**Background**

A technical college teaches automation and robotics. It needs a floor-standing pneumatic Stewart platform: a hexapod whose six air-driven legs move a top plate in all six directions. Students command it from a computer, put small test loads on it, and trace how air and signals reach each leg.

**Goals**

- Carry 20 kg, centred on the top plate, with a clear flat area at least 280 mm across.
- Heave through at least 280 mm, at 200 mm/s.
- From mid height, one motion at a time: ±100 mm of surge and sway, ±20° of roll, pitch and yaw.
- Keep the legs, valves and control electronics in plain view.
- Let one person roll it across a level classroom, lock it, and run it without its tipping.
- Let an operator at a desk 1.5 m from its centre stop it. One failed contact or shorted lead must not defeat the stop.
- After a stop or a power cut, the raised load must not fall. Staff must be able to lower it within 30 s without electricity, and see whether any pressure is left.

**Constraints**

- Five machines a year.
- Top face no higher than 800 mm when lowered.
- The machine stands inside a circle of 1 m diameter, tubes included. Supply lines, the computer lead and hand controls may lie outside it.
- No more than 50 kg, without load and compressor.
- Workshop air at 7 to 10 bar from a DN 7.2 coupling; working pressure 6 bar.
- 230 V mains through a CEE 7/7 plug, with all mains terminals enclosed. Commands come over USB.
- Leg drives must be exchangeable with those of other makers without rework.
- Dry indoor use.

The designer's answer:

All sizes are in mm.

## How much leg the motion needs

1. **Stroke 300.** With the legs fully in, each is 551 between ball centres and spans 208 sideways, so it leans 22°. Run out to 851, it raises the top by √(851² − 208²) − √(551² − 208²) = 315. A tilt or yaw of 20° moves a head ball, 193 from the centre, by 2 × 193 × sin 10° = 67; surge moves it by 100. A leg can't change length by more than its ball moves, and mid stroke leaves 150 either way.

2. **Bore 40.** Payload, top and rods weigh about 31 kg, or 55 N along each leg. ISO 15552 makes the cylinders exchangeable, and its smallest bore, 32, already gives 482 N. What decides is the spring of the trapped air. At mid stroke and 6 bar, a bore of 40 gives about 1.4 × 0.7 MPa × (1257 + 1056) mm² / 150 = 15 N/mm per leg. A 20 kg load then sinks the top about 2.4, against 3.7 with bore 32. The push is 754 N at 6 bar. I size the joints for 1005 N push and 844 N pull, at the valves' limit of 8 bar. Treated as a bare Ø16 rod 851 long, the leg would buckle at about 9 kN.

3. **Barrels down.** Each barrel side weighs 1.7 kg and each rod side 0.8 kg. Rods up keeps 5.4 kg off the moving top and the lower ports near the deck.

## Joints that swing far enough

4. **Ball joints of our own.** At 20° of tilt a head joint needs about 23°: 3° at mid height and 20° of tilt. A catalogue M12 rod eye tilts only some 13°. A Ø28 ball on an Ø11 neck swings 47° every way.

5. **Leaning studs.** Upright studs would use about 38° of the 47° at the same tilt. I machine the flange's seat at 20°, so each stud starts 2° off its leg.

6. **Push and pull on separate parts.** An acetal seat takes the push, a screwed steel ring the pull. The ring's lip overlaps the ball by 0.7 a side, and its cup takes 844 N on 62 mm², or 14 MPa. The ring is tightened to 50 N m on the socket's mouth, not on the ball. A shim under the seat sets the play and later takes up wear.

7. **Materials.** Stud, socket, ring and rear adapter are 42CrMo4; the stud is hardened. Flanges are 6061-T6.

## Standing firm

8. **Base Ø750 × 15, top Ø460 × 15, both 6061-T6.** The base's pockets are only 8 deep, since its weight steadies the machine. The top is pocketed 10 deep, which takes 2 kg off the legs' load.

9. **Six castors on radius 420.** They stand under arms, 64 wide, that are cut in one piece with the base. With the wheels trailing inward, the tipping edge lies 420 × cos 30° − 23 = 341 from the centre. Under the disc itself, on radius 335, it would lie at 267, close to where the farthest pose outside the working range brings the loaded centre of mass. Four castors on the arms would give 274. Three arms point outward from the foot pairs and take the legs' push in bending, most of all with the wheel swung outward: two legs at the valves' limit then put 2 × 1005 N × 69 mm = 139 N m on an arm's root, or about 58 MPa, against a yield of about 240. A surge of 100 shifts the loaded machine's centre of mass by about 55.

## Stopping without dropping the load

10. **5/3 valves with a closed middle.** An exhausting middle position would drop the top at every power cut. Six valves stand on one manifold. A soft-start valve vents the supply line when it loses power.

11. **Lowering by hand.** Check valves in the manifold join the chambers to two extra lines, which run to a spring-centred lever valve on the floor, 830 from the centre. One way, it feeds the rod sides and bleeds every chamber through a 0.4 orifice, so the legs run in together. The other way, it only vents. With the lever let go, a gauge shows the highest pressure left. Closed valves part it from the supply hose, so a second gauge beside the regulator shows the hose's pressure.

12. **Two stop channels.** Each of the button's two contacts drops its own relay, and either relay cuts all valves. One channel is on the plus side and one on the ground side, so a short between them blows a fuse.

13. **A wired travel limit.** Strokes alone don't protect the balls: one leg run out alone reaches a stop after an estimated 160. Comparators cut the valves when a leg strays about 60 from the mean of its neighbours. Normal motion needs an estimated 46.

## Leads and tubes in view

14. Valves, supply and control box stand open on the deck. The box has a clear window, whose opening is as large as the board, 172 × 128; one of 156 × 82 would hide 42% of it. Twelve 6 mm tubes run in tied bundles and loop over the rim to their legs. Twenty leads enter the box at the back with their plugs on, under one clamp bar. Leg sensors give 4 to 20 mA, so a broken lead shows. The tilt sensor's lead is coiled to stretch.

## Making five a year

- Discs: laser-cut blanks, routed, drilled and powder coated.
- Flanges and manifold: milled and anodised.
- Studs, sockets and rings: turned, then milled.
- Seats: turned.
- Adapters: milled, then turned.
- Box, lid, clamp bar and terminal cover: printed in PA12, which needs no tools.
- Window: laser-cut clear acrylic, hot bent.
- Control board: FR4, made on a board line.
- Bought: cylinders, valves, fittings, castors, sensors, supply, controller and stop station.

## Putting it together

1. Fit castors, valve bank, box, board and supply to the base. Wire the mains cord, then fit the terminal cover.
2. Pin and bolt the flanges to both discs. The pin lets each seat one way only.
3. Close each ball joint dry in the vice, choose its shim, tighten the ring, then grease through the shank.
4. Build the legs and set them to 551.
5. Hold the top above its place. Screw in each foot stud by its hexagon, draw out the rod, and screw in the head stud.
6. Run tubes and leads, and snap on the lid.

For service, a leg unscrews at its two studs and the lid pries off at two notches.

## Check against the brief

| Target | Verdict |
|---|---|
| 20 kg | Met for push: 754 N per leg against about 55 N. Open for grip: at 20° a loose load needs friction of tan 20° = 0.36, so the top must get tapped holes or a non-slip mat |
| Clear flat area 280 | Met: 323 inside the bolt washers |
| Heave 280 | Met: 315 |
| 200 mm/s | To be tested: six legs need 1257 mm² × 200 mm/s × 6 × 7 ≈ 630 l/min of free air through one 8 mm hose, whose pressure drop has to be worked out first |
| ±100, ±20° | Met at mid height, one at a time: balls move 100 at most, against 150 of stroke; joints need about 23° of 47° |
| Parts in view | Met: legs and valves stand open, and the whole board lies under a clear window |
| Rolling, locking, no tipping | Met for rolling and locking: six braked 40 kg castors under 42.4 kg. Met for tipping at rest in the working range: the centre of mass shifts by an estimated 75 at most, against 341. Open for sudden stops, as told below |
| Stop from the desk | Met: of the 3 m lead, about 0.75 m stays at the base and 1.05 m reaches the desk, which leaves 1.2 m for its height |
| Single stop fault | To be tested, channel by channel |
| Load held | To be tested for leakage; missed if a tube is pulled off, as that leg sinks until the rod locks named below are fitted |
| Lowered in 30 s | Missed when the air line is empty: a tank behind a check valve must store the air for one refill and one lowering, its size still to be worked out. While the line has pressure, to be tested: about 15 s at an estimated 20 mm/s, plus the time to refill emptied legs |
| Pressure shown | Met for the legs' chambers, above the check valves' 0.1 bar, and for the supply hose; the tank must join the hose on the gauge's side of its check valve, so that the same gauge shows its pressure |
| Top face 800 | To be checked: 692 now; the rod locks may raise it by 108 at most |
| 1 m circle | To be checked on the bought castor: brake pedals swung outward reach 986, which leaves 7 a side; the tube loops stay under 900 |
| 50 kg | To be checked: the budget was 36 kg; base 21.3, barrels 10.2, rods 4.9 and top 6 make 42.4 kg; the rod locks and tank must fit into the other 7.6 |
| Air, mains, USB | Met: the regulator takes 16 bar and gives 6; DN 7.2 and CEE 7/7 plugs, covered mains terminals, mini-USB socket |
| Exchangeable drives | Met for the mounting and rod end, by ISO 15552; the leg sensor must suit the new barrel's slot, and the rod locks' fit is still to be checked |
| Dry indoor use | Met: our steel parts are plated, painted or blackened; the joints have no boots |
| Five a year | Met: no part of ours needs a casting or moulding tool |

**Weak spots**

- The top is soft sideways. At mid height the legs lean only 17°, which gives at most 3 × 15 × sin² 17° ≈ 4 N/mm. How hard it swings when stopped in mid surge, and whether that tips the machine, must be worked out to set the controller's top surge speed.
- A leg that drives a joint onto its stop can put an estimated 104 N m on the rod's M12 end, which bends for good at about 112 mm³ × 430 MPa = 48 N m. The travel limit guards it under power only. How far a blocked bleed orifice lets a leg stray in hand lowering must be worked out, and the bleed changed if a joint can reach its stop. Check the rods for straightness after any such landing.
- Venting a raised platform can let the top keel over. Lower it first. Each leg needs a rod lock for 1005 N that springs shut without air and opens, for running or lowering, only once there is air under the piston to carry the leg; the hand valve must therefore refill emptied legs first. The lock's length, mass and fit to other makers' cylinders have to be checked.
- Outside the working range, the farthest pose brings the loaded centre of mass close to 267 from the centre, which leaves about 74 to the tipping edge. Only the controller and the travel limit keep the platform out of that pose.

The model that follows has no rod locks, no tank and no tapped holes or mat for the load yet. I won't release it before all three are in.

design.py (build123d, millimetres) builds the pieces and their assembly, and ends with product, the parts list, where each made piece names the folder of its shop programs. Its other words: bodies: what moves as one, the first standing still; joins: how the copies of a body hold; joints: a tree, each at 0 in the pose drawn; after: joints that move first; holds_by: the pair that keeps a setting, or hand, or load; loops: pins that close a linkage; cables: drawn only; order: each copy with the way it comes from, and how far; show: about six seconds of the product at work; carries: the load of its use; yearly: how many are made in a year; spec: the ratings, loads, sizes and flows of such a product; drives: what moves each axis; tools: tool points with their payload. Part 1 of 3:

FILE: design.py
from math import asin, atan, cos, degrees, pi, radians, sin, sqrt, tan

from build123d import *


# ---------------------------------------------------------------- discs
base_d, top_d, disc_t, disc_edge = 750, 460, 15, 0.5
castor_h, castor_ring, castor_holes, castor_tap = 70, 420, 48, 9.5  # a brake pedal that is swung outward reaches 493 from the centre
arm_w, arm_corner = 64, 5  # the base's arms, which carry the castors
castor_angles = range(-90, 270, 60)  # one outward of each pair of feet and one between
deck_z = castor_h + disc_t
pocket_depth, pocket_d, pocket_ring, pocket_count = 8, 185, 195, 6  # pockets under the base
top_pocket_d, top_pocket_depth, top_pad_d = 310, 10, 56  # ring pocket under the top
pair_angles = (-90, 30, 150)  # of the upper pairs; the lower ones lie between them
low_r, low_half, low_turn = 334, 58, 22  # lower flanges: out from the centre, to each side, turned toward the leg
up_r, up_half, up_turn = 187, 30, 8  # upper flanges

# ---------------------------------------------------------------- ball joints
flange_w, flange_t, flange_corner, bolt_square = 46, 7, 4, 30
pilot_d, pilot_h, pilot_depth, pilot_play = 24, 5, 8, 0.1
pin_d, pin_l, pin_x, pin_out, pin_hole, pin_depth = 3, 10, 17.5, 4, 3.2, 5  # a spring pin lets each flange seat in one way only
stud_lean, stud_cross, stud_seat = 20, 7, 8  # the stud's axis crosses the flange's at stud_cross; its seat lies stud_seat further on
joint_thread, joint_pitch, joint_core = 12, 1.25, 10.8
relief_d, relief_w, ring_relief = 10.1, 3, 1.5  # the reliefs of the M12 threads are half round
ball_swing = 47  # degrees to every side; the stud's cone then lies along the land of the ring, clear of its lip
ball_d, ball_play, ball_top, neck_d, neck_top, neck_slope, neck_root = 28, 0.04, 13.5, 11, 12.4, 20, 1.6
stud_cone, stud_collar, stud_shoulder, stud_end = 14, 21, 28, 48  # from the ball's centre
stud_af, stud_round = 17, 19
socket_d, socket_l, socket_af, socket_round, socket_face, socket_blend = 35, 47, 17, 19.4, 16.8, 5
socket_mouth, socket_shank = 0.5, 23  # from the ball's centre
ring_thread, ring_pitch, ring_af, ring_top, ring_foot, ring_tap = 32, 1, 32, 6.5, 7, 9  # the ring's head is tightened on the socket's mouth
ring_lip, ring_land, ring_gap = 4.5, 5.7, 0.5  # the cup below the lip takes the pull
seat_d, seat_floor, seat_hole, seat_play, socket_tap = 31, 16.5, 8, 0.1, 21
shim_hole, shim_d, shim_t = 22, 30, 0.5  # DIN 988; under the seat, and picked to leave the ball under 0.1 of play
adapter_t, adapter_stud, adapter_sink, adapter_cbore, adapter_recess = 16, 16, 8, 11, 5.3
lock_nut_h, washer_t, m6_clear = 6, 1.6, 6.6
cup_d, seat_top, socket_floor = ball_d + ball_play, ring_foot + ring_gap, seat_floor + shim_t
lip_d = sqrt(cup_d**2 - 4 * ring_lip**2)
cone_angle = degrees(atan((stud_af - neck_d) / 2 / (stud_collar - stud_cone)))

# ---------------------------------------------------------------- bought cylinder: ISO 15552 faces
bore, stroke, rod_d, rod_thread_l, rod_af, rod_flat_l = 40, 300, 16, 24, 13, 6.5
body_l, rod_out = 105 + stroke, 30
cover_w, cover_l, tie_square, mount_tap = 53, 28, 38, 16
boss_d, boss_l, tail_l, boss_play = 35, 20, 5, 0.1
scallop_r, scallop_depth = 19, 3.5
port_d, port_pitch, port_core, port_x, port_z, port_tap, port_depth = 13.16, 1.337, 11.8, -4, 15, 11, 19.5  # G1/4
needle_x, needle_z, needle_d, needle_sunk = 7.5, 23, 6, 0.5  # the captive cushion screw
nut_d, nut_sunk, nut_af, nut_hex = 10, 1, 6, 3.5  # the sleeve nuts, which hold the mounting threads
barrel_l, barrel_w = body_l - 2 * cover_l, 51
slot_offset, slot_mouth, slot_w, slot_lip, slot_depth = 7.5, 4.6, 6.4, 1.2, 4
channel_w, channel_depth = 12, 2.5
wiper_d, wiper_h, wiper_sunk, chamber_d, chamber_z, slide_play = 24, 4, 1, 22, 7, 0.2

# ---------------------------------------------------------------- leg
rear_z = socket_l + adapter_t  # from the foot ball
front_z = rear_z + body_l
leg_l = front_z + rod_out + lock_nut_h + socket_l
port_ways = (-60, -50, -20, -25, 170, 150)  # compass angle to which each leg's ports face
throttle_side, throttle_out, throttle_top, knob_h = 13, 22, 29, 8
tube_d, tube_x, tube_y = 6, 15, 29.6  # the tube passes beside the cushion needle
strap_w, strap_t, strap_heights = 3.6, 1.2, (96, 378)
sensor_lead_z, sensor_side = 125, 270  # the sensor lies opposite the ports

# ---------------------------------------------------------------- valve bank
bank_at, bank_turn = (111, 90), 20
manifold_w, manifold_l, manifold_h = 56, 145, 33
valve_count, valve_pitch, valve_w, valve_l, valve_h, gasket_t = 6, 19, 18, 56, 27, 1
gallery_pitch, gallery_d, gallery_z, gallery_tap, feed_d = 15, 8.8, 20, 10, 5
line_x, line_z = 7.5, 7.5  # two more galleries, for the hand valve: the left one bleeds all twelve chambers, the right one feeds the six rod sides
check_y, check_d, check_l, check_seat, check_way, bleed_d = 4.5, 5.5, 7, 8.5, 3, 0.4  # three check valves under each valve lead to them
cross_y, cross_w, cross_depth = 5.5, 2, 1.5  # a groove joins the rod side's two checks
g18, g18_pitch = 9.73, 0.907  # G1/8
port_seal_t = 1.2  # the sealing ring under each throttle, fitting and plug
valve_screws, valve_tap = ((-23, -5), (23, 5)), 8
manifold_screws = (47, 133)
outlet_x, fitting_h, coil_l, coil_h, coil_plug = 8, 19, 38, 25, 14
valve_z = manifold_h + gasket_t
valve_ys = [(k - (valve_count - 1) / 2) * valve_pitch for k in range(valve_count)]
inlet_at, inlet_turn, inlet_l, inlet_screws = (-178, 178), 90, 44, ((-14, -8), (14, -8))
regulator_d, regulator_l = 26, 56
dump_at, dump_l, dump_w, dump_h, dump_pitch = (415, 720), 90, 30, 26, 18  # the hand valve at the hose's end, beyond the platform's reach
dump_angle = 56  # where its two tubes are tied at the rim
lever_x, lever_z, lever_l, lever_swing = 36, 16, 70, 12
tee_w, tee_l, tee_z, tee_out = 14, 27, 12, 15
gauge_d, gauge_z, gauge_back, gauge_front, dial_sunk = 39, 26, 9.5, 16.5, 5

# ---------------------------------------------------------------- control box and supply
box_at, box_turn = (-50, -15), 30
box_l, box_w, box_h, box_crown, box_corner, box_wall = 186, 140, 68, 10, 5, 3.2
tray_h, lip_t, lip_h, lip_play, roof_t = 30, 1.1, 6, 0.25, 4.4
barb, barb_land, barb_l, barb_z = 0.8, 0.6, 20, 33.5  # both flanks at 45 degrees
pry_y, pry_w, pry_h = 36, 12, 2  # a notch for a screwdriver under each end of the lid
crease_drop, knockout, knockout_z, trim_depth = 14, (56, 16), 17, 0.6
window_l, window_w, window_t, window_ledge = 176, 132, 2, 2  # the opening inside the ledge is as large as the board
arch_r = (box_l**2 / 4 + box_crown**2) / (2 * box_crown)
arch_z = box_h + box_crown - arch_r
board_l, board_w, board_t, board_z = 172, 128, 1.6, 7
board_screws = [(x, y) for x in (-76, 0, 76) for y in (-50, 36)]
notch_count, notch_pitch, notch_play, header_y, header_h = 20, 8, 0.5, 55, 7
notch_xs = [((notch_count - 1) / 2 - k) * notch_pitch for k in range(notch_count)]
notch_of = {"stop": 0, 2: 1, 3: 2, 4: 3, "coils": 4, 5: 16, "inlet": 17, 1: 18, 6: 19}  # numbers are the legs' sensors
lead_z, shelf_w, shelf_h, clamp_l, clamp_h, clamp_grip = 27.5, 11, 12, 174, 8, 0.3  # a bar clamps all leads on a shelf behind the box
clamp_screws, clamp_hole, clamp_pilot = [(x, (box_w + shelf_w) / 2) for x in (-83, -40, 0, 40, 83)], 3.2, 2.2
usb_x, usb_z, usb_way, module_y = -20, 14.8, (14, 10), -41
tilt_x, entry_z, entry_y, grommet_way = 10, 22, -50, (14, 8)  # the lead's plug passes before the slit grommet goes in
feed_x, side_feed_y, wire_d = -46, -34, 2
supply_x, supply_y, supply_l, supply_w, supply_h, supply_foot = -143, -25, 104, 50, 28, 1.5
supply_edge, supply_seam = 2, 5
supply_ears, terminal_pitch, terminal_l, terminal_h, terminal_z = ((-18, 57), (18, 57), (-30, -40)), 7.6, 14, 22, 12
mains_x, output_x, cord_d = -9.6, 14.2, 6  # the middles of the mains and the 24 V terminals
hood_w, hood_l, hood_lap, hood_wall, hood_ears, hood_ear_y = 30, 39, 6, 2, 42, -33  # the cover over the mains terminals laps over the case
hood_h = supply_h + lip_play + hood_wall
bush_hole, bush_flats, earth_at, earth_way = 11.1, 10, (-56, -60), (7, 5)
stop_at, stop_l, stop_w, stop_h, stop_pitch, stop_entry = (-480, -660), 106, 68, 53, 44, 14  # it goes on the operator's desk
stop_d, gland_y, gland_thread, gland_pitch = 6, 108, 12, 1.5  # its lead goes down through the base, and is clipped to the underside as far as the rim
clip_places = ((112, 150, 0), (112, 210, 0), (312, 240, -30), (356, 240, -30))  # radius, angle and turn; the last two midway between two castors
clip_z, clip_t, clip_w, clip_legs, clip_x, clip_end, clip_washer_t = 5.3, 0.8, 12, 1.8, 11.5, 17.5, 1
tilt_ears, spiral_x, spiral_r, spiral_pitch, spiral_turns = 30, -60, 11, 3.4, 12

# ---------------------------------------------------------------- tube ring
ring_r, lane, ring_z = 277, 6.3, 9.4
lead_d, flex_d, pin_pitch = 3, 4.5, 2.5  # a lead has two or more cores in one sheath; that of the inlet valve is thicker
knot_at, knot_turn, knot_pitch = (-16, 14, 137), 31, 3.1  # where the coil leads are tied together over the valves
notch_ds = [{notch_of["stop"]: stop_d, notch_of["inlet"]: flex_d}.get(k, lead_d) for k in range(notch_count)]
front_ties, side_ties, gap_tie_r = [-129.5 + 17.5 * k for k in range(5)], (2, 16, 30), 340
mount_w, mount_h = 12, 3
sensor_ties = {1: (250, -157), 2: (240, -10), 3: (262, 0), 4: (220, 84), 5: (225, 116), 6: (266, -180)}  # radius and angle

UP, DOWN = (Align.CENTER, Align.CENTER, Align.MIN), (Align.CENTER, Align.CENTER, Align.MAX)
CUT = Mode.SUBTRACT
Z = Vector(0, 0, 1)


def polar(r, angle, side=0, z=0):
    a = radians(angle)
    return Vector(r * cos(a) - side * sin(a), r * sin(a) + side * cos(a), z)


def point(place, x=0, y=0, z=0):
    return (place * Pos(x, y, z)).position


def way(place, x=0, y=0, z=0):
    return (point(place, x, y, z) - place.position).normalized()


def grid(w, h=None):
    return [(x * w / 2, y * (h or w) / 2) for x, y in ((1, 1), (-1, 1), (-1, -1), (1, -1))]


# ---------------------------------------------------------------- where the joints, legs and units lie
stud_axis = Pos(0, 0, stud_cross) * Rot(0, stud_lean, 0)  # on a flange
ball_on_flange = stud_axis * Pos(0, 0, stud_seat + stud_shoulder)
sides = [(angle, side) for angle in pair_angles for side in (-1, 1)]
low_plan = [Pos(polar(low_r, a + 60 * s, -s * low_half)) * Rot(0, 0, a + 60 * s + 180 + s * low_turn) for a, s in sides]
up_plan = [Pos(polar(up_r, a, s * up_half)) * Rot(0, 0, a + (90 - up_turn) * s) * Rot(180, 0, 0) for a, s in sides]
low_flanges = [Pos(0, 0, deck_z) * place for place in low_plan]
feet = [(place * ball_on_flange).position for place in low_flanges]
span = (up_plan[0] * ball_on_flange).position - feet[0]
top_z = feet[0].Z + sqrt(leg_l**2 - span.X**2 - span.Y**2) + ball_on_flange.position.Z  # underside of the top disc
up_flanges = [Pos(0, 0, top_z) * place for place in up_plan]
heads = [(place * ball_on_flange).position for place in up_flanges]
legs = [Plane(foot, polar(1, ports).cross(head - foot), head - foot).location for foot, head, ports in zip(feet, heads, port_ways)]
box_plan = Pos(*box_at) * Rot(0, 0, box_turn)
bank_plan = Pos(*bank_at) * Rot(0, 0, bank_turn)
supply_plan = box_plan * Pos(supply_x, supply_y)
inlet_plan = Pos(*inlet_at) * Rot(0, 0, inlet_turn)
hood_plan = supply_plan * Pos(mains_x, terminal_l - supply_l / 2)
castor_plan = [Rot(0, 0, a) * Pos(castor_ring, 0) for a in castor_angles]
clip_plan = [Pos(polar(r, a)) * Rot(0, 0, turn) for r, a, turn in clip_places]
pocket_places = [Vector()] + [polar(pocket_ring, 360 / pocket_count * k) for k in range(pocket_count)]
low_bolts = [point(place, *at) for place in low_plan for at in grid(bolt_square)]
up_bolts = [point(place, *at) for place in up_plan for at in grid(bolt_square)]
low_pins, up_pins = ([point(place, pin_x) for place in plan] for plan in (low_plan, up_plan))
castor_bolts = [point(place, *at) for place in castor_plan for at in grid(castor_holes)]
clip_bolts = [point(place, clip_x) for place in clip_plan]
under_threads = {6: castor_bolts, 5: clip_bolts}
box_bolts = [point(box_plan, *at) for at in board_screws]
bank_bolts = [point(bank_plan, *at) for at in grid(*manifold_screws)]
inlet_bolts = [point(inlet_plan, *at) for at in inlet_screws]
ear_bolts = [point(supply_plan, *at) for at in supply_ears]
hood_screws = [(s * hood_ears / 2, hood_ear_y) for s in (-1, 1)]
hood_bolts, earth_bolt = [point(hood_plan, *at) for at in hood_screws], point(supply_plan, *earth_at)
gland_at = point(box_plan, notch_xs[notch_of["stop"]], gland_y)
deck_threads = {6: low_bolts, 4: bank_bolts + ear_bolts + hood_bolts + [earth_bolt], 3: box_bolts + inlet_bolts, gland_thread: [gland_at]}
tilt_bolts, tilt_tap = [Vector(s * tilt_ears / 2, 0) for s in (-1, 1)], 8


# ================================================================ sketches and features that pieces share
def half(*outline):
    """Half a turned section, from (diameter, z) corners."""
    with BuildSketch(Plane.XZ) as section:
        Polygon(*[(d / 2, z) for d, z in outline], align=None)
    return section.sketch


def hexagon(af, z=0):
    with BuildSketch(Plane.XY.offset(z)) as outline:
        RegularPolygon(af / 2, 6, major_radius=False)
    return outline.sketch


def outside_hexagon(af, z):
    with BuildSketch(Plane.XY.offset(z)) as outline:
        Circle(af)
        RegularPolygon(af / 2, 6, major_radius=False, mode=CUT)
    return outline.sketch


def cover_outline(z=0):
    """Four ears round the tie rods, hollowed between them except on the side of the ports."""
    reach = cover_w / 2 + scallop_r - scallop_depth
    with BuildSketch(Plane.XY.offset(z)) as outline:
        RectangleRounded(cover_w, cover_w, (cover_w - tie_square) / 2)
        with Locations((reach, 0), (-reach, 0), (0, -reach)):
            Circle(scallop_r, mode=CUT)
    return outline.sketch


def barrel_outline():
    """The extrusion: two sensor slots on three sides, and a channel on the side of the ports."""
    with BuildSketch() as outline:
        RectangleRounded(barrel_w, barrel_w, (barrel_w - tie_square) / 2)
        with PolarLocations(barrel_w / 2, 3, 180, 270):
            with Locations((-slot_lip / 2, slot_offset), (-slot_lip / 2, -slot_offset)):
                Rectangle(2 * slot_lip, slot_mouth, mode=CUT)
            with Locations(*[(-(slot_lip + slot_depth) / 2, s * slot_offset) for s in (-1, 1)]):
                RectangleRounded(slot_depth - slot_lip, slot_w, 0.5, mode=CUT)
        with Locations((0, barrel_w / 2)):
            RectangleRounded(channel_w, 2 * channel_depth, 2, mode=CUT)
        Circle(bore / 2, mode=CUT)
    return outline.sketch


def arch(drop, length, width):
    """What lies under the box's arched top, lowered by drop, as a bar of this plan."""
    with BuildPart() as bar:
        with Locations((0, 0, arch_z)):
            Cylinder(arch_r - drop, width, rotation=(90, 0, 0))
        Box(length, width, 2 * box_h, align=UP, mode=Mode.INTERSECT)
    return bar.part


def box_outline(inset, z=0):
    with BuildSketch(Plane.XY.offset(z)) as outline:
        RectangleRounded(box_l - 2 * inset, box_w - 2 * inset, box_corner - inset)
    return outline.sketch


lip_inset = box_wall - lip_t
barb_places = [Pos(x, y, barb_z) * Rot(0, 0, a) * Pos(-lip_inset, 0) for x, y, a in ((box_l / 2, 0, 0), (-box_l / 2, 0, 180), (box_l / 4, -box_w / 2, -90))]


def barb_section(place, high):
    with BuildSketch(Plane(place * Rot(90, 0, 0))) as section:
        Polygon((0, -high - barb_land / 2), (high, -barb_land / 2), (high, barb_land / 2), (0, high + barb_land / 2), align=None)
    return section.sketch


def lead_grooves(z):
    """The bores, a little under the leads' size, that the shelf and the clamp share."""
    with BuildSketch(Plane.XZ.offset(-box_w / 2)) as bores:
        for x, d in zip(notch_xs, notch_ds):
            with Locations((x, z)):
                Circle((d - clamp_grip) / 2)
    return bores.sketch


def on_land(z):
    """Where the cone of a stud that is swung right over lies at this height, as (diameter, z)."""
    start = polar(stud_cone, 90 - ball_swing, -neck_d / 2)
    return 2 * (start.X + (z - start.Y) * tan(radians(ball_swing + cone_angle))), z


# turned outlines, as (diameter, z)
stud_outline = [(joint_thread - 2, -stud_end), (joint_thread, 1 - stud_end), (joint_thread, -stud_shoulder), (stud_round, -stud_shoulder), (stud_round, -stud_collar - 1)]
socket_outline = [(socket_face, -socket_l), (socket_round, 1 - socket_l), (socket_round, -socket_shank), (socket_d, -socket_shank), (socket_d, socket_mouth - 0.2), (socket_d - 0.4, socket_mouth)]
ring_outline = [(ring_thread - 1.6, -ring_foot), (ring_thread, 0.8 - ring_foot), (ring_thread, socket_mouth), (socket_d, socket_mouth), (socket_d, ring_top - 0.3), (socket_d - 0.6, ring_top)]
flare_outline = [on_land(ring_top), on_land(ring_land), (lip_d - 1, ring_lip - 0.5)]
adapter_outline = [(joint_thread - 2, -adapter_t - adapter_stud), (joint_thread, 1 - adapter_t - adapter_stud), (joint_thread, -adapter_t)]


def groove(d, z, width, other):
    """The section of a groove with its floor at d, open toward the diameter other."""
    return half((d, z), (other, z), (other, z + width), (d, z + width))


def relief(z):
    """The section of an M12 thread's relief under the shoulder z."""
    with BuildSketch(Plane.XZ) as section:
        with Locations(((relief_d + relief_w) / 2, z - relief_w / 2)):
            Circle(relief_w / 2)
        with Locations((joint_thread / 2, z - relief_w / 2)):
            Rectangle(relief_w, 2 * relief_w, align=(Align.MIN, Align.CENTER), mode=CUT)
    return section.sketch


def lead_in(d, z, depth):
    """The section of a 45 degree chamfer at the mouth z of a hole; depth is signed."""
    return half((0, z), (d + 2 * abs(depth), z), (d, z + depth), (0, z + depth))


# ================================================================ made pieces
def castor_arm():
    """Its inner end lies within the disc."""
    with BuildPart() as arm:
        with BuildSketch():
            RectangleRounded(2 * arm_w, arm_w, arm_corner)
        extrude(amount=disc_t)
        chamfer(arm.edges().group_by(Axis.Z)[0] + arm.edges().group_by(Axis.Z)[-1], disc_edge)
    return arm.part


def make_base_disc():
    arm = castor_arm()
    with BuildPart() as disc:
        Cylinder(base_d / 2, disc_t, align=UP)
        chamfer(disc.edges().filter_by(GeomType.CIRCLE), disc_edge)
        for place in castor_plan:
            add(place * Pos(-arm_w / 2, 0) * arm)
        with Locations(*pocket_places):
            Cylinder(pocket_d / 2, pocket_depth, align=UP, mode=CUT)
        with Locations(*[place.position + Z * disc_t for place in low_plan]):
            CounterSinkHole(pilot_d / 2, pilot_d / 2 + disc_edge, disc_t, 90)
        with Locations(*[at + Z * disc_t for at in low_pins]):
            Hole(pin_hole / 2, pin_depth)
        for size, places in under_threads.items():
            with Locations(*places):
                Cylinder(size / 2, castor_tap, align=UP, mode=CUT)
        for size, places in deck_threads.items():
            with Locations(*places):
                Cylinder(size / 2, disc_t, align=UP, mode=CUT)
    return disc.part


def make_top_disc():
    with BuildPart() as disc:
        Cylinder(top_d / 2, disc_t, align=UP)
        chamfer(disc.edges().filter_by(GeomType.CIRCLE), disc_edge)
        with BuildSketch():
            Circle(top_pocket_d / 2)
            Circle(top_pad_d / 2, mode=CUT)
        extrude(amount=top_pocket_depth, mode=CUT)
        with Locations(*[place.position for place in up_plan]):
            Cylinder(pilot_d / 2, pilot_depth, align=UP, mode=CUT)
            Cone(pilot_d / 2 + disc_edge, pilot_d / 2, disc_edge, align=UP, mode=CUT)
        with Locations(*up_pins):
            Cylinder(pin_hole / 2, pin_depth, align=UP, mode=CUT)
        with Locations(*up_bolts):
            Cylinder(m6_clear / 2, disc_t, align=UP, mode=CUT)
        with Locations(*tilt_bolts):
            Cylinder(1.5, tilt_tap, align=UP, mode=CUT)
    return disc.part


def joint_flange(bolt_hole):
    with BuildPart() as flange:
        with BuildSketch():
            RectangleRounded(flange_w, flange_w, flange_corner)
            with Locations(*grid(bolt_square)):
                Circle(bolt_hole / 2, mode=CUT)
            with Locations((pin_x, 0)):
                Circle(pin_d / 2, mode=CUT)
        extrude(amount=flange_t)
        Cylinder((pilot_d - pilot_play) / 2, pilot_h, align=DOWN)
        chamfer(flange.edges().group_by(Axis.Z)[0], 0.5)
        Cylinder(pilot_d / 2, pilot_d, align=UP)
        split(bisect_by=Plane(stud_axis).offset(stud_seat), keep=Keep.BOTTOM)
        with Locations(stud_axis):
            Cylinder(joint_thread / 2, 2 * pilot_d, mode=CUT)
    return flange.part


def make_foot_flange():
    return joint_flange(m6_clear)


def make_head_flange():  # tapped M6 for the bolts that come through the top disc
    return joint_flange(6)


def make_ball_stud():
    with BuildPart() as stud:
        with BuildSketch(Plane.XZ) as section:
            Circle(ball_d / 2)
            Polygon((0, ball_top), (0, -neck_top), (neck_d / 2, -neck_top), (neck_d / 2 + ball_d, ball_d * tan(radians(neck_slope)) - neck_top), (ball_d, ball_top), align=None, mode=Mode.INTERSECT)
            Polygon((0, 0), (0, -stud_end), *[(d / 2, z) for d, z in stud_outline], (stud_af / 2, -stud_collar), (neck_d / 2, -stud_cone), (neck_d / 2, 0), align=None)
            fillet([section.vertices().sort_by_distance((neck_d / 2, -z))[0] for z in (neck_top, stud_cone)], neck_root)
        revolve(axis=Axis.Z)
        revolve(relief(-stud_shoulder), Axis.Z, mode=CUT)
        extrude(outside_hexagon(stud_af, -stud_shoulder), stud_shoulder - stud_collar, mode=CUT)
    return stud.part


def make_ball_socket():
    with BuildPart() as socket:
        revolve(half((0, -socket_l), *socket_outline, (0, socket_mouth)), Axis.Z)
        fillet(socket.edges().filter_by(GeomType.CIRCLE).group_by(SortBy.RADIUS)[-1].sort_by(Axis.Z)[0], socket_blend)
        extrude(outside_hexagon(socket_af, -socket_l), socket_l - socket_shank, mode=CUT)
        revolve(half((0, socket_mouth), (ring_thread, socket_mouth), (ring_thread, -ring_tap), (seat_d, -ring_tap), (seat_d, -socket_floor), (joint_core, -socket_floor),
                     (joint_core, socket_tap - socket_l), (joint_thread, socket_tap - socket_l), (joint_thread, -socket_l), (0, -socket_l)), Axis.Z, mode=CUT)
        revolve(lead_in(joint_thread, -socket_l, 0.3), Axis.Z, mode=CUT)
    return socket.part


def make_socket_ring():
    with BuildPart() as ring:
        revolve(half((0, -ring_foot), *ring_outline, (0, ring_top)), Axis.Z)
        revolve(groove(ring_thread - 1.6, socket_mouth - ring_relief, ring_relief, socket_d), Axis.Z, mode=CUT)
        with BuildSketch(Plane.XZ):
            Circle(cup_d / 2)
            Rectangle(cup_d, ball_d, align=(Align.CENTER, Align.MAX))
            split(bisect_by=Plane.YZ)
        revolve(axis=Axis.Z, mode=CUT)
        revolve(lead_in(cup_d, -ring_foot, 0.4), Axis.Z, mode=CUT)
        revolve(half((0, ring_top), *flare_outline, (0, flare_outline[-1][1])), Axis.Z, mode=CUT)  # the land and the flare
        with Locations(*[(s * (ring_af / 2 + 2), 0, socket_mouth) for s in (-1, 1)]):  # spanner flats
            Box(4, socket_d, ring_top, align=UP, mode=CUT)
    return ring.part


def make_ball_seat():
    with BuildPart() as seat:
        revolve(half((seat_hole, -seat_floor), (seat_d - seat_play - 1.2, -seat_floor), (seat_d - seat_play, 0.6 - seat_floor), (seat_d - seat_play, -seat_top), (seat_hole, -seat_top)), Axis.Z)
        Sphere(cup_d / 2, mode=CUT)
    return seat.part


def make_rear_adapter():
    with BuildPart() as adapter:
        extrude(cover_outline(), -adapter_t)
        revolve(half((0, -adapter_t - adapter_stud), *adapter_outline, (0, -adapter_t)), Axis.Z)
        revolve(relief(-adapter_t), Axis.Z, mode=CUT)
        Cylinder(boss_d / 2, adapter_recess, align=DOWN, mode=CUT)  # centres on the ISO 15552 rear spigot
        revolve(lead_in(boss_d, 0, -0.5), Axis.Z, mode=CUT)
        with Locations(Plane.YX.offset(adapter_t)):
            with Locations(*grid(tie_square)):
                CounterBoreHole(m6_clear / 2, adapter_cbore / 2, adapter_sink, adapter_t)
    return adapter.part


galleries = [k * gallery_pitch for k in (-1, 0, 1)]
gallery_places = [(x, gallery_z) for x in galleries] + [(-line_x, line_z), (line_x, line_z)]
cap_bleed, rod_bleed, rod_feed = (-line_x, -check_y), (-line_x, check_y), (line_x, check_y)
bleed_seats, feed_seats = ([(x, y + dy) for y in valve_ys for x, dy in checks] for checks in ((cap_bleed, rod_bleed), (rod_feed,)))


def make_manifold():
    with BuildPart() as block:
        Box(manifold_w, manifold_l, manifold_h, align=UP)
        chamfer(block.edges().group_by(Axis.Z)[-1], 0.5)
        with Locations(*[Pos(x, s * manifold_l / 2, z) * Rot(-90 * s, 0, 0) for x, z in gallery_places for s in (-1, 1)]):
            CounterBoreHole(gallery_d / 2, g18 / 2, gallery_tap, manifold_l / 2 + 1)
        with Locations(*[(x, y, manifold_h) for x in galleries for y in valve_ys]):
            Hole(feed_d / 2, manifold_h - gallery_z)
        with Locations(*[(*at, manifold_h) for at in bleed_seats + feed_seats]):
            CounterBoreHole(check_way / 2, check_d / 2, check_seat, manifold_h - line_z)
        with Locations(*[(0, y + cross_y, manifold_h) for y in valve_ys]):
            Box(2 * line_x, cross_w, cross_depth, align=DOWN, mode=CUT)
        with Locations(*[(x, y + dy, manifold_h) for x, dy in valve_screws for y in valve_ys]):
            Hole(1.5, valve_tap)
        with Locations(*grid(*manifold_screws)):
            Hole(2.25)
    return block.part


def make_box_tray():
    with BuildPart() as tray:
        extrude(box_outline(0), tray_h)
        extrude(box_outline(lip_inset, tray_h), lip_h)
        chamfer(tray.edges().group_by(Axis.Z)[-1], 0.3)
        extrude(box_outline(box_wall, box_wall), box_h, mode=CUT)
        for place in barb_places:  # the lid snaps over these
            extrude(barb_section(place, barb + lip_play), barb_l / 2, both=True)
        with Locations(*[(s * box_l / 2, pry_y, tray_h) for s in (-1, 1)]):
            Box(2 * lip_inset - 1, pry_w, pry_h, align=DOWN, mode=CUT)
        with Locations(*board_screws):
            Cylinder(4.5, board_z, align=UP)
            Hole(1.75)
        with Locations((0, (box_w + shelf_w) / 2, lead_z)):
            Box(clamp_l, shelf_w, shelf_h, align=DOWN)
        with Locations(*clamp_screws):
            Hole(clamp_pilot / 2)
        extrude(lead_grooves(lead_z), -shelf_w, mode=CUT)
        with Locations((0, (box_w - box_wall) / 2, lead_z)):  # the wall ends level with the shelf, and the clamp covers the gap
            Box(notch_count * notch_pitch, box_wall, 2 * lip_h, align=UP, mode=CUT)
        rear_notches = [(Pos(x, (box_w - box_wall) / 2), d) for x, d in zip(notch_xs, notch_ds)]
        feed_notches = [(Pos(feed_x, (box_wall - box_w) / 2), wire_d), (Pos((box_l - box_wall) / 2, side_feed_y) * Rot(0, 0, 90), wire_d)]
        for place, d in rear_notches + feed_notches:  # the leads are laid in with their plugs on, and the lid shuts them in
            with Locations(place * Pos(0, 0, lead_z - (d + notch_play) / 2)):
                Box(d + notch_play, box_wall, 2 * lip_h, align=UP, mode=CUT)
        with BuildSketch(Plane.XZ.offset(box_w / 2)):
            with Locations((usb_x, usb_z)):
                RectangleRounded(*usb_way, 2)
            with Locations((tilt_x, entry_z)):
                RectangleRounded(*grommet_way, 2)
        extrude(amount=-box_wall, mode=CUT)
        with BuildSketch(Plane.YZ.offset(-box_l / 2)):  # knock-out
            with Locations((0, knockout_z)):
                RectangleRounded(*knockout, 2)
        extrude(amount=trim_depth, mode=CUT)
    return tray.part


def make_lead_clamp():
    with BuildPart() as bar:
        with Locations((0, (box_w + shelf_w + lip_play) / 2)):
            Box(clamp_l, shelf_w - lip_play, clamp_h, align=UP)
        chamfer(bar.edges().group_by(Axis.Z)[-1], 0.5)
        with Locations(*clamp_screws):
            Hole(clamp_hole / 2)
        extrude(lead_grooves(0), -shelf_w, mode=CUT)
    return bar.part


def make_terminal_cover():  # open toward the deck and toward the supply's case at y = 0
    with BuildPart() as hood:
        with Locations((0, hood_lap)):
            Box(hood_w, hood_l + hood_lap, hood_h, align=(Align.CENTER, Align.MAX, Align.MIN))
        fillet(hood.edges().group_by(Axis.Z)[-1].filter_by(Axis.Y), hood_wall)
        with BuildSketch():
            with Locations((0, hood_ear_y)):
                SlotCenterToCenter(hood_ears, 10)
            with Locations(*hood_screws):
                Circle(2.25, mode=CUT)
        extrude(amount=hood_wall)
        Box(hood_w - 2 * hood_wall, hood_l - hood_wall, hood_h - hood_wall, align=(Align.CENTER, Align.MAX, Align.MIN), mode=CUT)
        Box(hood_w, hood_lap, hood_h - hood_wall, align=(Align.CENTER, Align.MIN, Align.MIN), mode=CUT)  # over the supply's case
        Box(hood_w, terminal_l + lip_play, supply_foot + lip_play, align=(Align.CENTER, Align.MAX, Align.MIN), mode=CUT)  # over the supply's foot
        with Locations((-hood_w / 2, earth_at[1] - terminal_l + supply_l / 2)):  # for the earth wires
            Box(3 * hood_wall, *earth_way, align=UP, mode=CUT)
        with BuildSketch(Plane.XZ.offset(hood_l)):  # for the cord's bushing
            with Locations((0, terminal_z)):
                Circle(bush_hole / 2)
                Rectangle(bush_hole, bush_flats, mode=Mode.INTERSECT)
        extrude(amount=-hood_wall, mode=CUT)
    return hood.part


def make_box_lid():
    with BuildPart() as lid:
        extrude(box_outline(0, tray_h), box_h)
        add(arch(0, 2 * box_l, 2 * box_w), mode=Mode.INTERSECT)
        fillet(lid.faces().sort_by(Axis.Z)[-1].edges(), 3)
        add(arch(roof_t, box_l - 2 * box_wall, box_w - 2 * box_wall), mode=CUT)
        extrude(box_outline(lip_inset - lip_play, tray_h), lip_h + lip_play, mode=CUT)
        for place in barb_places:
            extrude(barb_section(place, barb + lip_play + 0.1), barb_l / 2 + 0.5, both=True, mode=CUT)
        with Locations((notch_xs[notch_of["stop"]], (box_w - box_wall) / 2, lead_z)):  # a notch behind the clamp clears the stop lead
            Box(stop_d + notch_play, box_wall, stop_d + notch_play, mode=CUT)
        with BuildPart(mode=CUT):  # the crease that follows the arch along the front and the back
            add(arch(crease_drop, box_l - 2 * box_corner, 2 * box_w))
            add(arch(crease_drop + 2 * trim_depth, box_l, 2 * box_w), mode=CUT)
            Box(box_l, box_w - 2 * trim_depth, 2 * box_h, align=UP, mode=CUT)
        with BuildPart(mode=CUT):  # rebate for the window
            Box(window_l + 2 * lip_play, window_w + 2 * lip_play, 2 * box_h, align=UP)
            add(arch(window_t, box_l, box_w), mode=CUT)
        Box(window_l - 2 * window_ledge, window_w - 2 * window_ledge, 2 * box_h, align=UP, mode=CUT)
    return lid.part


window_angle = 2 * degrees(asin(window_l / 2 / arch_r))


def make_window():
    with BuildPart() as pane:
        with BuildSketch(Plane.XZ):
            with BuildLine():
                arcs = [CenterArc((0, arch_z), r, 90 - window_angle / 2, window_angle) for r in (arch_r, arch_r - window_t)]
                for end in (0, 1):
                    Line(arcs[0] @ end, arcs[1] @ end)
            make_face()
        extrude(amount=window_w / 2, both=True)
    return pane.part


board_corner, board_hole = 3, 3.2


def make_control_board():
    with BuildPart() as board:
        with BuildSketch():
            RectangleRounded(board_l, board_w, board_corner)
            with Locations(*board_screws):
                Circle(board_hole / 2, mode=CUT)
        extrude(amount=board_t)
    return board.part


# ================================================================ bought: standard parts
def shank(d, length):
    return half((0, 0), (d, 0), (d, 0.1 * d - length), (0.8 * d, -length), (0, -length))


def hexagon_corners(af, z0, z1):
    return half((0, z0), (af, z0), (1.16 * af, z0 + 0.06 * af), (1.16 * af, z1 - 0.06 * af), (af, z1), (0, z1))


def make_cap_screw(d, length):
    head, key = {3: (5.5, 2.5), 4: (7, 3), 6: (10, 5)}[d]
    with BuildPart() as screw:
        revolve(half((0, 0), (head, 0), (head, 0.9 * d), (0.9 * head, d), (0, d)), Axis.Z)
        revolve(shank(d, length), Axis.Z)
        extrude(hexagon(key, d), -0.55 * d, mode=CUT)
    return screw.part


def make_button_screw(d, length):
    head, high, key = {3: (5.7, 1.65, 2), 4: (7.6, 2.2, 2.5), 5: (9.5, 2.75, 3), 6: (10.5, 3.3, 4)}[d]
    with BuildPart() as screw:
        revolve(half((0, 0), (head, 0), (head, 0.15 * high), (0.87 * head, 0.55 * high), (0.5 * head, high), (0, high)), Axis.Z)
        revolve(shank(d, length), Axis.Z)
        extrude(hexagon(key, high), -0.6 * high, mode=CUT)
    return screw.part


def make_hexagon_bolt(d, length, af, high):
    with BuildPart() as bolt:
        extrude(hexagon(af), high)
        revolve(hexagon_corners(af, 0, high), Axis.Z, mode=Mode.INTERSECT)
        revolve(shank(d, length), Axis.Z)
    return bolt.part


def make_nut(d, af, high):
    with BuildPart() as nut:
        extrude(hexagon(af), high)
        revolve(hexagon_corners(af, 0, high), Axis.Z, mode=Mode.INTERSECT)
        Hole(d / 2)
    return nut.part


def make_tapping_screw():  # 2.9 x 16, pan head
    with BuildPart() as screw:
        revolve(half((0, -16), (0.6, -16), (2.9, -13.7), (2.9, 0), (5.5, 0), (5.5, 1.4), (3.6, 2.4), (0, 2.4)), Axis.Z)
        with Locations((0, 0, 2.4)):
            for turn in (0, 90):
                Box(2.8, 0.6, 1.4, rotation=(0, 0, turn), align=DOWN, mode=CUT)
    return screw.part


def make_spring_pin():  # ISO 8752, as it sits in its hole
    with BuildPart() as pin:
        revolve(half((pin_d - 1.2, 0), (pin_d - 0.6, 0), (pin_d, 0.6), (pin_d, pin_l - 0.6), (pin_d - 0.6, pin_l), (pin_d - 1.2, pin_l)), Axis.Z)
        with Locations((pin_d / 2, 0)):
            Box(pin_d, 0.36, pin_l, align=UP, mode=CUT)
    return pin.part


def make_ring(inner, outer, high):
    with BuildPart() as ring:
        revolve(groove(inner, 0, high, outer), Axis.Z)
    return ring.part


# ================================================================ bought: the cylinder, whose seals, cushions and tie rods aren't drawn, and what sits on it
def cover(nose):
    """What both covers share. z = 0 is the mounting face; the barrel lies toward +z and the port faces +y."""
    with BuildPart() as part:
        extrude(cover_outline(), cover_l)
        revolve(half((0, -nose), (boss_d - 1.5, -nose), (boss_d - boss_play, 0.7 - nose), (boss_d - boss_play, 0), (0, 0)), Axis.Z)
        revolve(groove(0, chamber_z, cover_l, chamber_d), Axis.Z, mode=CUT)
        with Locations(Plane.YX):
            with Locations(*grid(tie_square)):
                CounterBoreHole(3, nut_d / 2, nut_sunk, mount_tap)
        with BuildSketch():
            with Locations(*grid(tie_square)):
                RegularPolygon(nut_af / 2 + 0.05, 6, major_radius=False)
        extrude(amount=nut_sunk + nut_hex, mode=CUT)
        with Locations(Pos(port_x, cover_w / 2, port_z) * Rot(-90, 0, 0)):
            CounterBoreHole(port_core / 2, port_d / 2, port_tap, port_depth)
        with Locations(Pos(needle_x, cover_w / 2, needle_z) * Rot(-90, 0, 0)):
            Hole(needle_d / 2, needle_sunk)
            Box(needle_d - 1, 1, needle_sunk + 1, align=DOWN, mode=CUT)
    return part.part


def make_rear_cover():
    return cover(tail_l)


def make_front_cover():
    with BuildPart() as part:
        add(cover(boss_l))
        with Locations(Plane.YX.offset(boss_l)):
            CounterBoreHole((rod_d + slide_play) / 2, wiper_d / 2, wiper_sunk + wiper_h, boss_l + cover_l)
    return part.part


def make_barrel():
    with BuildPart() as barrel:
        extrude(barrel_outline(), barrel_l)
    return barrel.part


def make_piston_rod():  # with its piston, drawn in; z = 0 is the cylinder's rear face
    shoulder, piston_foot, piston_top = body_l + rod_out, cover_l + slide_play / 2, body_l - cover_l - stroke - slide_play / 2
    with BuildPart() as rod:
        revolve(half((0, piston_foot), (bore - slide_play, piston_foot), (bore - slide_play, piston_top), (rod_d, piston_top), (rod_d, shoulder - 0.5), (rod_d - 1, shoulder),
                     (joint_thread, shoulder), (joint_thread, shoulder + rod_thread_l - 1), (joint_thread - 2, shoulder + rod_thread_l), (0, shoulder + rod_thread_l)), Axis.Z)
        with Locations(*[(0, s * (rod_af / 2 + 2), shoulder) for s in (-1, 1)]):  # spanner flats
            Box(rod_d, 4, rod_flat_l, align=DOWN, mode=CUT)
    return rod.part


def make_leg_sensor():  # drops into a slot from the side; x = 0 is the barrel's side
    with BuildPart() as sensor:
        Box(slot_depth, slot_mouth - 0.1, barrel_l - 0.2, align=(Align.MAX, Align.CENTER, Align.MIN))
    return sensor.part


def make_throttle():  # G1/4; the tube goes in from +y
    with BuildPart() as body:
        revolve(half((0, -8), (port_d - 1.6, -8), (port_d, -7.2), (port_d, port_seal_t), (14, port_seal_t), (14, 21), (12, 23), (9, 23), (9, 26), (5, 26), (5, throttle_top + knob_h / 2), (0, throttle_top + knob_h / 2)), Axis.Z)
        extrude(hexagon(17, port_seal_t), 4)
        with Locations(Pos(0, 0, throttle_side) * Rot(-90, 0, 0)):
            Cylinder(5.5, throttle_out, align=UP)
            Cylinder(2, throttle_out, align=UP, mode=CUT)
            with Locations((0, 0, throttle_out)):
                Cylinder(tube_d / 2 + 0.1, 13, align=DOWN, mode=CUT)
        with Locations((0, 0, -8)):
            Cylinder(3, throttle_side + 10, align=UP, mode=CUT)
    return body.part


def make_throttle_knob():
    with BuildPart() as knob:
        with Locations((0, 0, throttle_top)):
            Cylinder(5.5, knob_h, align=UP)
        chamfer(knob.edges().filter_by(GeomType.CIRCLE), 0.8)
        Cylinder(2.5, throttle_top + knob_h / 2, align=UP, mode=CUT)
    return knob.part


def make_leg_tie(over_lead):
    with BuildPart() as tie:
        for grow, mode in ((strap_t, Mode.ADD), (0, CUT)):
            with BuildSketch():
                RectangleRounded(barrel_w + 2 * grow, barrel_w + 2 * grow, (barrel_w - tie_square) / 2 + grow)
                Polygon((-tie_square / 2, 0), (tie_square / 2, 0), (tie_square / 2 + 3 + grow, barrel_w / 2 - 1 + grow), (tube_x + 2, tube_y + 3.3 + grow), (tube_x - 2, tube_y + 3.3 + grow), (-tie_square / 2, barrel_w / 2 + grow), align=None)
                if over_lead:
                    Polygon((tie_square / 2, 0), (-tie_square / 2, 0), (-tie_square / 2, -barrel_w / 2 - grow), (slot_offset - 1, -barrel_w / 2 - lead_d - 0.2 - grow),
                            (slot_offset + 1, -barrel_w / 2 - lead_d - 0.2 - grow), (tie_square / 2 + 1, -barrel_w / 2 - grow), align=None)
            extrude(amount=strap_w / 2, both=True, mode=mode)
        with Locations((barrel_w / 2 + strap_t + 2, tie_square / 2 - 3)):
            Box(4.6, 6.4, 6.2)
    return tie.part


def make_tie(wide, high, z=0):
    """Round a bundle of this section that runs along y; with z, its middle stands so high on a self-adhesive mount."""
    corner = min(3, wide / 2 - 0.1, high / 2 - 0.1)
    with BuildPart() as tie:
        with BuildSketch(Plane.XZ):
            with Locations((0, z)):
                RectangleRounded(wide + 2 * strap_t, high + 2 * strap_t, corner + strap_t)
                RectangleRounded(wide, high, corner, mode=CUT)
        extrude(amount=strap_w / 2, both=True)
        with Locations((wide / 2 + strap_t + 2, 0, z)):
            Box(4.6, 6.2, min(6.4, high + strap_t))
        if z:
            Box(mount_w, 10, z - high / 2 - 0.4, align=UP)
    return tie.part


def make_ring_tie(lanes):  # round lanes x 2 tubes
    return make_tie(lanes * lane + 0.4, 2 * lane + 0.4, ring_z + lane / 2)


# ================================================================ bought: valves and fittings
def make_valve():
    with BuildPart() as body:
        Box(valve_l, valve_w, valve_h, align=UP)
        with Locations(*[(s * outlet_x, 0, valve_h) for s in (-1, 1)]):
            CounterBoreHole(feed_d / 2, g18 / 2, 8, 12)
        with Locations(*[(x, 0) for x in galleries]):
            Cylinder(feed_d / 2, 10, align=UP, mode=CUT)
        with Locations(cap_bleed, rod_feed):  # each outlet is ported through to the underside
            Cylinder(check_way / 2, valve_h - 7, align=UP, mode=CUT)
        with Locations(*valve_screws):
            Hole(1.65)
    return body.part


def make_valve_gasket():
    with BuildPart() as gasket:
        Box(valve_l, valve_w, gasket_t, align=UP)
        with Locations(*[(x, 0) for x in galleries]):
            Hole(feed_d / 2 + 0.5)
        with Locations(cap_bleed, rod_feed):
            Hole(check_way / 2 + 0.5)
        with Locations(*valve_screws):
            Hole(1.65)
    return gasket.part


def make_check_valve(way_d):  # its ball and spring aren't drawn
    with BuildPart() as insert:
        revolve(half((way_d, 0), (check_d - 0.3, 0), (check_d + 0.02, 1), (check_d + 0.02, check_l), (check_way, check_l), (check_way, 1), (way_d, 1)), Axis.Z)
    return insert.part


coil_lead_x = coil_l - 12


def make_valve_coil():  # pilot block, coil and plug; x = 0 is the valve's end
    with BuildPart() as coil:
        Box(10, valve_w, valve_h, align=(Align.MIN, Align.CENTER, Align.MIN))
        with Locations((10, 0, 1)):
            Box(coil_l - 14, valve_w - 1, coil_h, align=(Align.MIN, Align.CENTER, Align.MIN))
        with Locations((coil_lead_x - 2, 0, coil_h + 1)):
            Box(17, 15, coil_plug, align=UP)
        chamfer(coil.edges().group_by(Axis.Z)[-1], 1.5)
        with Locations(Pos(coil_l - 4, 0, valve_h / 2) * Rot(0, 90, 0)):
            Cylinder(6, 4, align=UP)
    return coil.part


def make_inlet_valve():  # lies on its side: the outlet faces -y, supply and exhaust +y
    with BuildPart() as body:
        Box(inlet_l, valve_h, valve_w, align=UP)
        with Locations(*inlet_ports):
            CounterBoreHole(feed_d / 2, g18 / 2, 8, 11)
        with Locations(*inlet_screws):
            Hole(1.65)
        with Locations((-3, 6, valve_w)):  # sets how fast the pressure rises
            Cylinder(3.5, 4, align=UP)
    return body.part


g18_outline = [(g18 - 1.2, -6), (g18, -5.4), (g18, port_seal_t)]
inlet_ports = [Pos(x, s * valve_h / 2, valve_w / 2) * Rot(-90 * s, 0, 0) for x, s in ((0, -1), (-9, 1), (9, 1))]


def make_fitting(tube):  # G1/8, round body with an inside hexagon
    with BuildPart() as body:
        revolve(half((0, -6), *g18_outline, (tube + 6, port_seal_t), (tube + 6, fitting_h - 3), (tube + 2, fitting_h - 3), (tube + 2, fitting_h - 1.5), (tube + 4.5, fitting_h - 1.5), (tube + 4.5, fitting_h), (0, fitting_h)), Axis.Z)
        extrude(hexagon(4, -6), fitting_h, mode=CUT)
        with Locations((0, 0, fitting_h)):
            Hole(tube / 2 + 0.1, 16)
    return body.part


def make_silencer():
    with BuildPart() as body:
        revolve(half((0, -6), (g18 - 1.2, -6), (g18, -5.4), (g18, 0), (11, 0), (11, 4), (8, 18), (0, 18)), Axis.Z)
        extrude(hexagon(12), 4)
        with Locations((0, 0, -6)):
            Cylinder(2.5, 21, align=UP, mode=CUT)
    return body.part


def make_gallery_plug():
    with BuildPart() as plug:
        revolve(half((0, -8), (g18 - 1.2, -8), (g18, -7.4), (g18, 0), (14, 0), (14, 2.5), (13, 3), (0, 3)), Axis.Z)
        extrude(hexagon(5, 3), -5, mode=CUT)
    return plug.part


def make_regulator():  # in the hose's end: G1/8 toward the hose at z = 0, G1/4 toward the compressor
    with BuildPart() as body:
        revolve(half((6, -6), *g18_outline, (regulator_d - 6, port_seal_t), (regulator_d, 4), (regulator_d, regulator_l - 3), (regulator_d - 6, regulator_l), (port_d, regulator_l),
                     (port_d, regulator_l - port_tap), (6, regulator_l - port_tap)), Axis.Z)
        extrude(outside_hexagon(regulator_d - 4, regulator_l), -12, mode=CUT)
    return body.part


# Ports 5, 4, 1, 2 and 3, in turn on either side. The supply is on 5, the rod sides' feed on 4, the bleed on 2, and 1 and 3 are silenced.
dump_ports = {port: Pos((k - 2) * dump_pitch / 2, s * dump_w / 2, dump_h / 2) * Rot(-90 * s, 0, 0) for k, (port, s) in enumerate(((5, 1), (4, -1), (1, 1), (2, -1), (3, 1)))}
lever_pivot = Pos(lever_x, 0, lever_z) * Rot(90, 0, 0)


def make_hand_valve():
    with BuildPart() as body:
        Box(dump_l, dump_w, dump_h, align=UP)
        chamfer(body.edges().filter_by(Axis.Y), 1.5)
        with Locations(*dump_ports.values()):
            CounterBoreHole(feed_d / 2, g18 / 2, 8, 11)
        with Locations((lever_x, 0, dump_h)):
            Box(12, 8, dump_h - lever_z + 6, align=DOWN, mode=CUT)
        with Locations(lever_pivot):
            Cylinder(2, dump_w)
    return body.part


def make_hand_lever():
    with BuildPart() as lever:
        with Locations((lever_x, 0, lever_z)):
            Cylinder(3, lever_l, align=UP)
        with Locations((lever_x, 0, lever_z + lever_l)):
            Sphere(11)
        with Locations(lever_pivot):
            Cylinder(5, 7.8)
            Cylinder(2.05, 7.8, mode=CUT)
    return lever.part


tee_run, tee_branch = Pos(0, 0, tee_l), Pos(tee_out, 0, tee_z) * Rot(0, 90, 0)


def make_tee():  # G1/8
    with BuildPart() as body:
        revolve(half((0, -6), *g18_outline, (0, port_seal_t)), Axis.Z)
        with Locations(tee_run):
            Box(tee_w, tee_w, tee_l - port_seal_t, align=DOWN)
        with Locations(tee_branch):
            Box(tee_w, tee_w, tee_out, align=DOWN)
            CounterBoreHole(feed_d / 2, g18 / 2, 8, tee_out)
        with Locations(tee_run):
            CounterBoreHole(feed_d / 2, g18 / 2, 8, tee_l + 6)
    return body.part


dial_plane = Plane((0, dial_sunk - gauge_front, gauge_z), (1, 0, 0), (0, -1, 0))


def make_gauge_case():  # with its G1/8 stem; the dial faces -y
    with BuildPart() as case:
        with Locations(dial_plane.offset(dial_sunk)):
            Cylinder(gauge_d / 2, gauge_front + gauge_back, align=DOWN)
        fillet(case.edges().filter_by(GeomType.CIRCLE), 1)
        with Locations((0, 0, port_seal_t)):
            Box(14, 14, gauge_z / 2, align=UP)
        revolve(half((0, -6), *g18_outline, (0, port_seal_t)), Axis.Z)
        Cylinder(1, 12, mode=CUT)
        with Locations(dial_plane):
            Cylinder(gauge_d / 2 - 2.5, dial_sunk, align=UP, mode=CUT)
    return case.part


def make_gauge_dial():  # a tick for each bar
    with BuildPart() as dial:
        with BuildSketch(dial_plane):
            Circle(gauge_d / 2 - 2.6)
            with PolarLocations(gauge_d / 2 - 5, 11, -45, 270, endpoint=True):
                Rectangle(2.5, 0.5, mode=CUT)
        extrude(amount=0.5)
        with Locations(dial_plane):
            Cylinder(0.75, 1.5, align=UP)
    return dial.part


def make_gauge_pointer():  # at zero
    with BuildPart() as pointer:
        with BuildSketch(dial_plane.offset(0.7)):
            Circle(2)
            with Locations(Rot(0, 0, 135)):
                Polygon((-1, -5), (1, -5), (0.2, 14), (-0.2, 14), align=None)
            Circle(0.8, mode=CUT)
        extrude(amount=0.5)
    return pointer.part


def make_hose_coupling():  # G1/4
    with BuildPart() as plug:
        revolve(half((0, -8), (port_d - 1.6, -8), (port_d, -7.2), (port_d, 4), (12, 4), (12, 14), (9.5, 15), (9.5, 18), (12, 19), (12, 21), (10, 22), (10, 27), (0, 27)), Axis.Z)
        extrude(hexagon(17, port_seal_t), 6)
        Hole(3)
    return plug.part


# ================================================================ bought: electrics
mains_xs = [mains_x + k * terminal_pitch for k in (-1, 0, 1)]  # earth, neutral, live
output_xs = [output_x + k * terminal_pitch / 2 for k in (-1, 1)]  # 0 V, 24 V
terminal_xs = mains_xs + output_xs

def make_power_supply():  # potted in a closed case
    with BuildPart() as case:
        with Locations((0, terminal_l / 2)):
            Box(supply_w, supply_l - terminal_l, supply_h, align=UP)
        fillet(case.edges().group_by(Axis.Z)[-1].sort_by(Axis.Y)[1:], supply_edge)
        with BuildSketch(Plane.XY.offset(supply_seam)):  # the seam between the case and its bottom
            with Locations((0, terminal_l / 2)):
                Rectangle(supply_w, supply_l - terminal_l)
            Rectangle(supply_w - trim_depth, supply_l - trim_depth, mode=CUT)
        extrude(amount=trim_depth, mode=CUT)
        with BuildSketch():
            Rectangle(supply_w, supply_l)
            with Locations(*supply_ears):
                RectangleRounded(12, 12, 2)
                Circle(2.25, mode=CUT)
        extrude(amount=supply_foot)
    return case.part


def make_supply_terminals(poles):  # shrouded screw terminals; y = 0 is the face that the wires go into
    with BuildPart() as block:
        with Locations((0, 0, supply_foot)):
            Box(poles * terminal_pitch + 1, terminal_l, terminal_h, align=(Align.CENTER, Align.MIN, Align.MIN))
        with Locations((0, terminal_l / 2, supply_foot + terminal_h), Pos(0, 0, terminal_z) * Rot(90, 0, 0)):
            with GridLocations(terminal_pitch, 0, poles, 1):
                Hole(2.1, 6)
    return block.part


def make_cord_bush():  # z = 0 is the panel's face; the ridges that grip the cord aren't drawn
    with BuildPart() as bush:
        revolve(half((cord_d, -9), (bush_hole - 1.8, -9), (bush_hole + 1, -2.5), (bush_hole - 0.2, -2.5), (bush_hole - 0.2, 0), (cord_d, 0)), Axis.Z)
        Box(2 * bush_hole, bush_flats - 0.2, 18, mode=Mode.INTERSECT)
        with BuildSketch():
            Circle(7.05)
            Rectangle(14.1, 12.4, mode=Mode.INTERSECT)
            Circle(cord_d / 2, mode=CUT)
        extrude(amount=6)
        Box(2 * bush_hole, 0.3, 9, align=DOWN, mode=CUT)
    return bush.part


def make_gland():  # the thread points to -z
    with BuildPart() as gland:
        revolve(half((0, -8), (gland_thread - 1.6, -8), (gland_thread, -7.2), (gland_thread, 5.5), (16.7, 5.5), (16.7, 16), (15.9, 17), (12, 22), (0, 22)), Axis.Z)
        extrude(hexagon(15), 3.5)
        Hole(stop_d / 2)
    return gland.part


def make_clip_band():  # drawn closed; the lead runs along y
    with BuildPart() as band:
        with BuildSketch(Plane.XZ):
            Rectangle(clip_end, clip_legs, align=(Align.MIN, Align.MIN))
            with Locations((0, clip_z)):
                Circle(clip_z)
                Circle(clip_z - clip_t, mode=CUT)
        extrude(amount=clip_w / 2, both=True)
        fillet(band.edges().filter_by(Axis.Z).group_by(Axis.X)[-1], 0.4 * clip_w)
        with Locations((clip_x, 0)):
            Hole(2.65)
    return band.part


def make_earth_lug():
    with BuildPart() as lug:
        with BuildSketch():
            Circle(4)
            Rectangle(14, 4, align=(Align.MIN, Align.CENTER))
            Circle(2.15, mode=CUT)
        extrude(amount=0.8)
        with Locations(Pos(7, 0, 2.3) * Rot(0, 90, 0)):
            Cylinder(2.3, 9, align=UP)
    return lug.part


def make_mains_plug():  # CEE 7/7
    with BuildPart() as plug:
        revolve(half((0, 0), (9, 0), (12, 22), (30, 36), (39.5, 42), (39.5, 45), (36.8, 45), (36.8, 62), (0, 62)), Axis.Z)
        with Locations((9.5, 0, 62), (-9.5, 0, 62)):
            Cylinder(2.4, 19, align=UP)
    return plug.part


def make_usb_plug(wide, high, shell):  # the cable leaves at z = 0
    with BuildPart() as plug:
        Cone(2.6, 3.4, 8, align=UP)
        with BuildSketch(Plane.XY.offset(8)):
            RectangleRounded(wide, high, 2)
        extrude(amount=usb_grip - 8)
        with Locations((0, 0, usb_grip)):
            Box(*shell, align=UP)
    return plug.part


usb_grip, usb_shell, module_usb = 26, (6.8, 3, 6.5), 24


def make_controller():  # on its two pin strips; z = 0 is the control board's face
    rise = usb_z - board_z - board_t
    with BuildPart() as module:
        with Locations((-7.62, 0), (7.62, 0)):
            Box(2.54, 38.1, 2.6, align=UP)
        with Locations((0, 0, 2.6)):
            Box(17.8, 43.2, 1.6, align=UP)
        with Locations((0, 3, 4.2)):
            Box(7, 7, 1.2, rotation=(0, 0, 45), align=UP)
        with Locations((0, -module_usb, rise)):
            Box(7.7, 9.2, 4, align=(Align.CENTER, Align.MIN, Align.CENTER))
            Box(usb_shell[0], 7, usb_shell[1], align=(Align.CENTER, Align.MIN, Align.CENTER), mode=CUT)
    return module.part


def make_grommet():  # z = 0 is the wall's face
    with BuildPart() as grommet:
        for rim, z, high in ((1, 0, 1.5), (0, -box_wall, box_wall), (0.6, -box_wall - 1.5, 1.5)):
            with BuildSketch(Plane.XY.offset(z)):
                RectangleRounded(grommet_way[0] + 2 * rim, grommet_way[1] + 2 * rim, 2 + rim)
            extrude(amount=high)
        Hole(lead_d / 2)
        Box(0.2, grommet_way[1], 4 * box_wall, align=(Align.CENTER, Align.MAX, Align.CENTER), mode=CUT)  # the slit
    return grommet.part


def make_tilt_sensor():
    with BuildPart() as case:
        Box(20, 24, 10, align=UP)
        with BuildSketch():
            SlotCenterToCenter(tilt_ears, 9)
            with Locations(*tilt_bolts):
                Circle(1.7, mode=CUT)
        extrude(amount=2)
    return case.part


def make_stop_box():  # with its two collars and its gland
    with BuildPart() as case:
        with BuildSketch():
            RectangleRounded(stop_l, stop_w, 5)
        extrude(amount=stop_h)
        fillet(case.edges().group_by(Axis.Z)[-1], 3)
        with Locations(*[(s * stop_pitch / 2, 0, stop_h) for s in (-1, 1)]):
            Cylinder(14.5, 8, align=UP)
            Cylinder(11.1, 30, mode=CUT)
        with Locations(Pos(stop_l / 2, 0, stop_entry) * Rot(0, 90, 0)):
            Cylinder(9, 20, align=UP)
            Cylinder(stop_d / 2, 20, align=UP, mode=CUT)
    return case.part


def make_stop_button():  # z = 0 is the case's top
    with BuildPart() as head:
        revolve(half((0, -10), (22, -10), (22, 17), (40, 19), (40, 27), (28, 33), (0, 35)), Axis.Z)
    return head.part


def make_reset_button():
    with BuildPart() as head:
        revolve(half((0, -11), (22, -11), (22, 7.5), (20, 8.5), (0, 8.5)), Axis.Z)
    return head.part


# ================================================================ bought: castors; z = 0 is the plate's top, and the wheel trails toward -x
wheel_d, wheel_w, wheel_trail, fork_gap, fork_t, race_d, crown_z = 50, 20, 23, 25, 2, 40, -10
axle_z, pedal_x, pedal_z = wheel_d / 2 - castor_h, -33, -14.5


def make_castor_plate():
    with BuildPart() as plate:
        with BuildSketch():
            RectangleRounded(castor_holes + 12, castor_holes + 12, 5)
            with Locations(*grid(castor_holes)):
                Circle(3.1, mode=CUT)
        extrude(amount=-fork_t)
        revolve(half((0, -fork_t), (29, -fork_t), (37, -5.9), (8, -5.9), (8, -12.1), (12, -12.1), (8, -14), (0, -14)), Axis.Z)  # upper race and king pin
    return plate.part
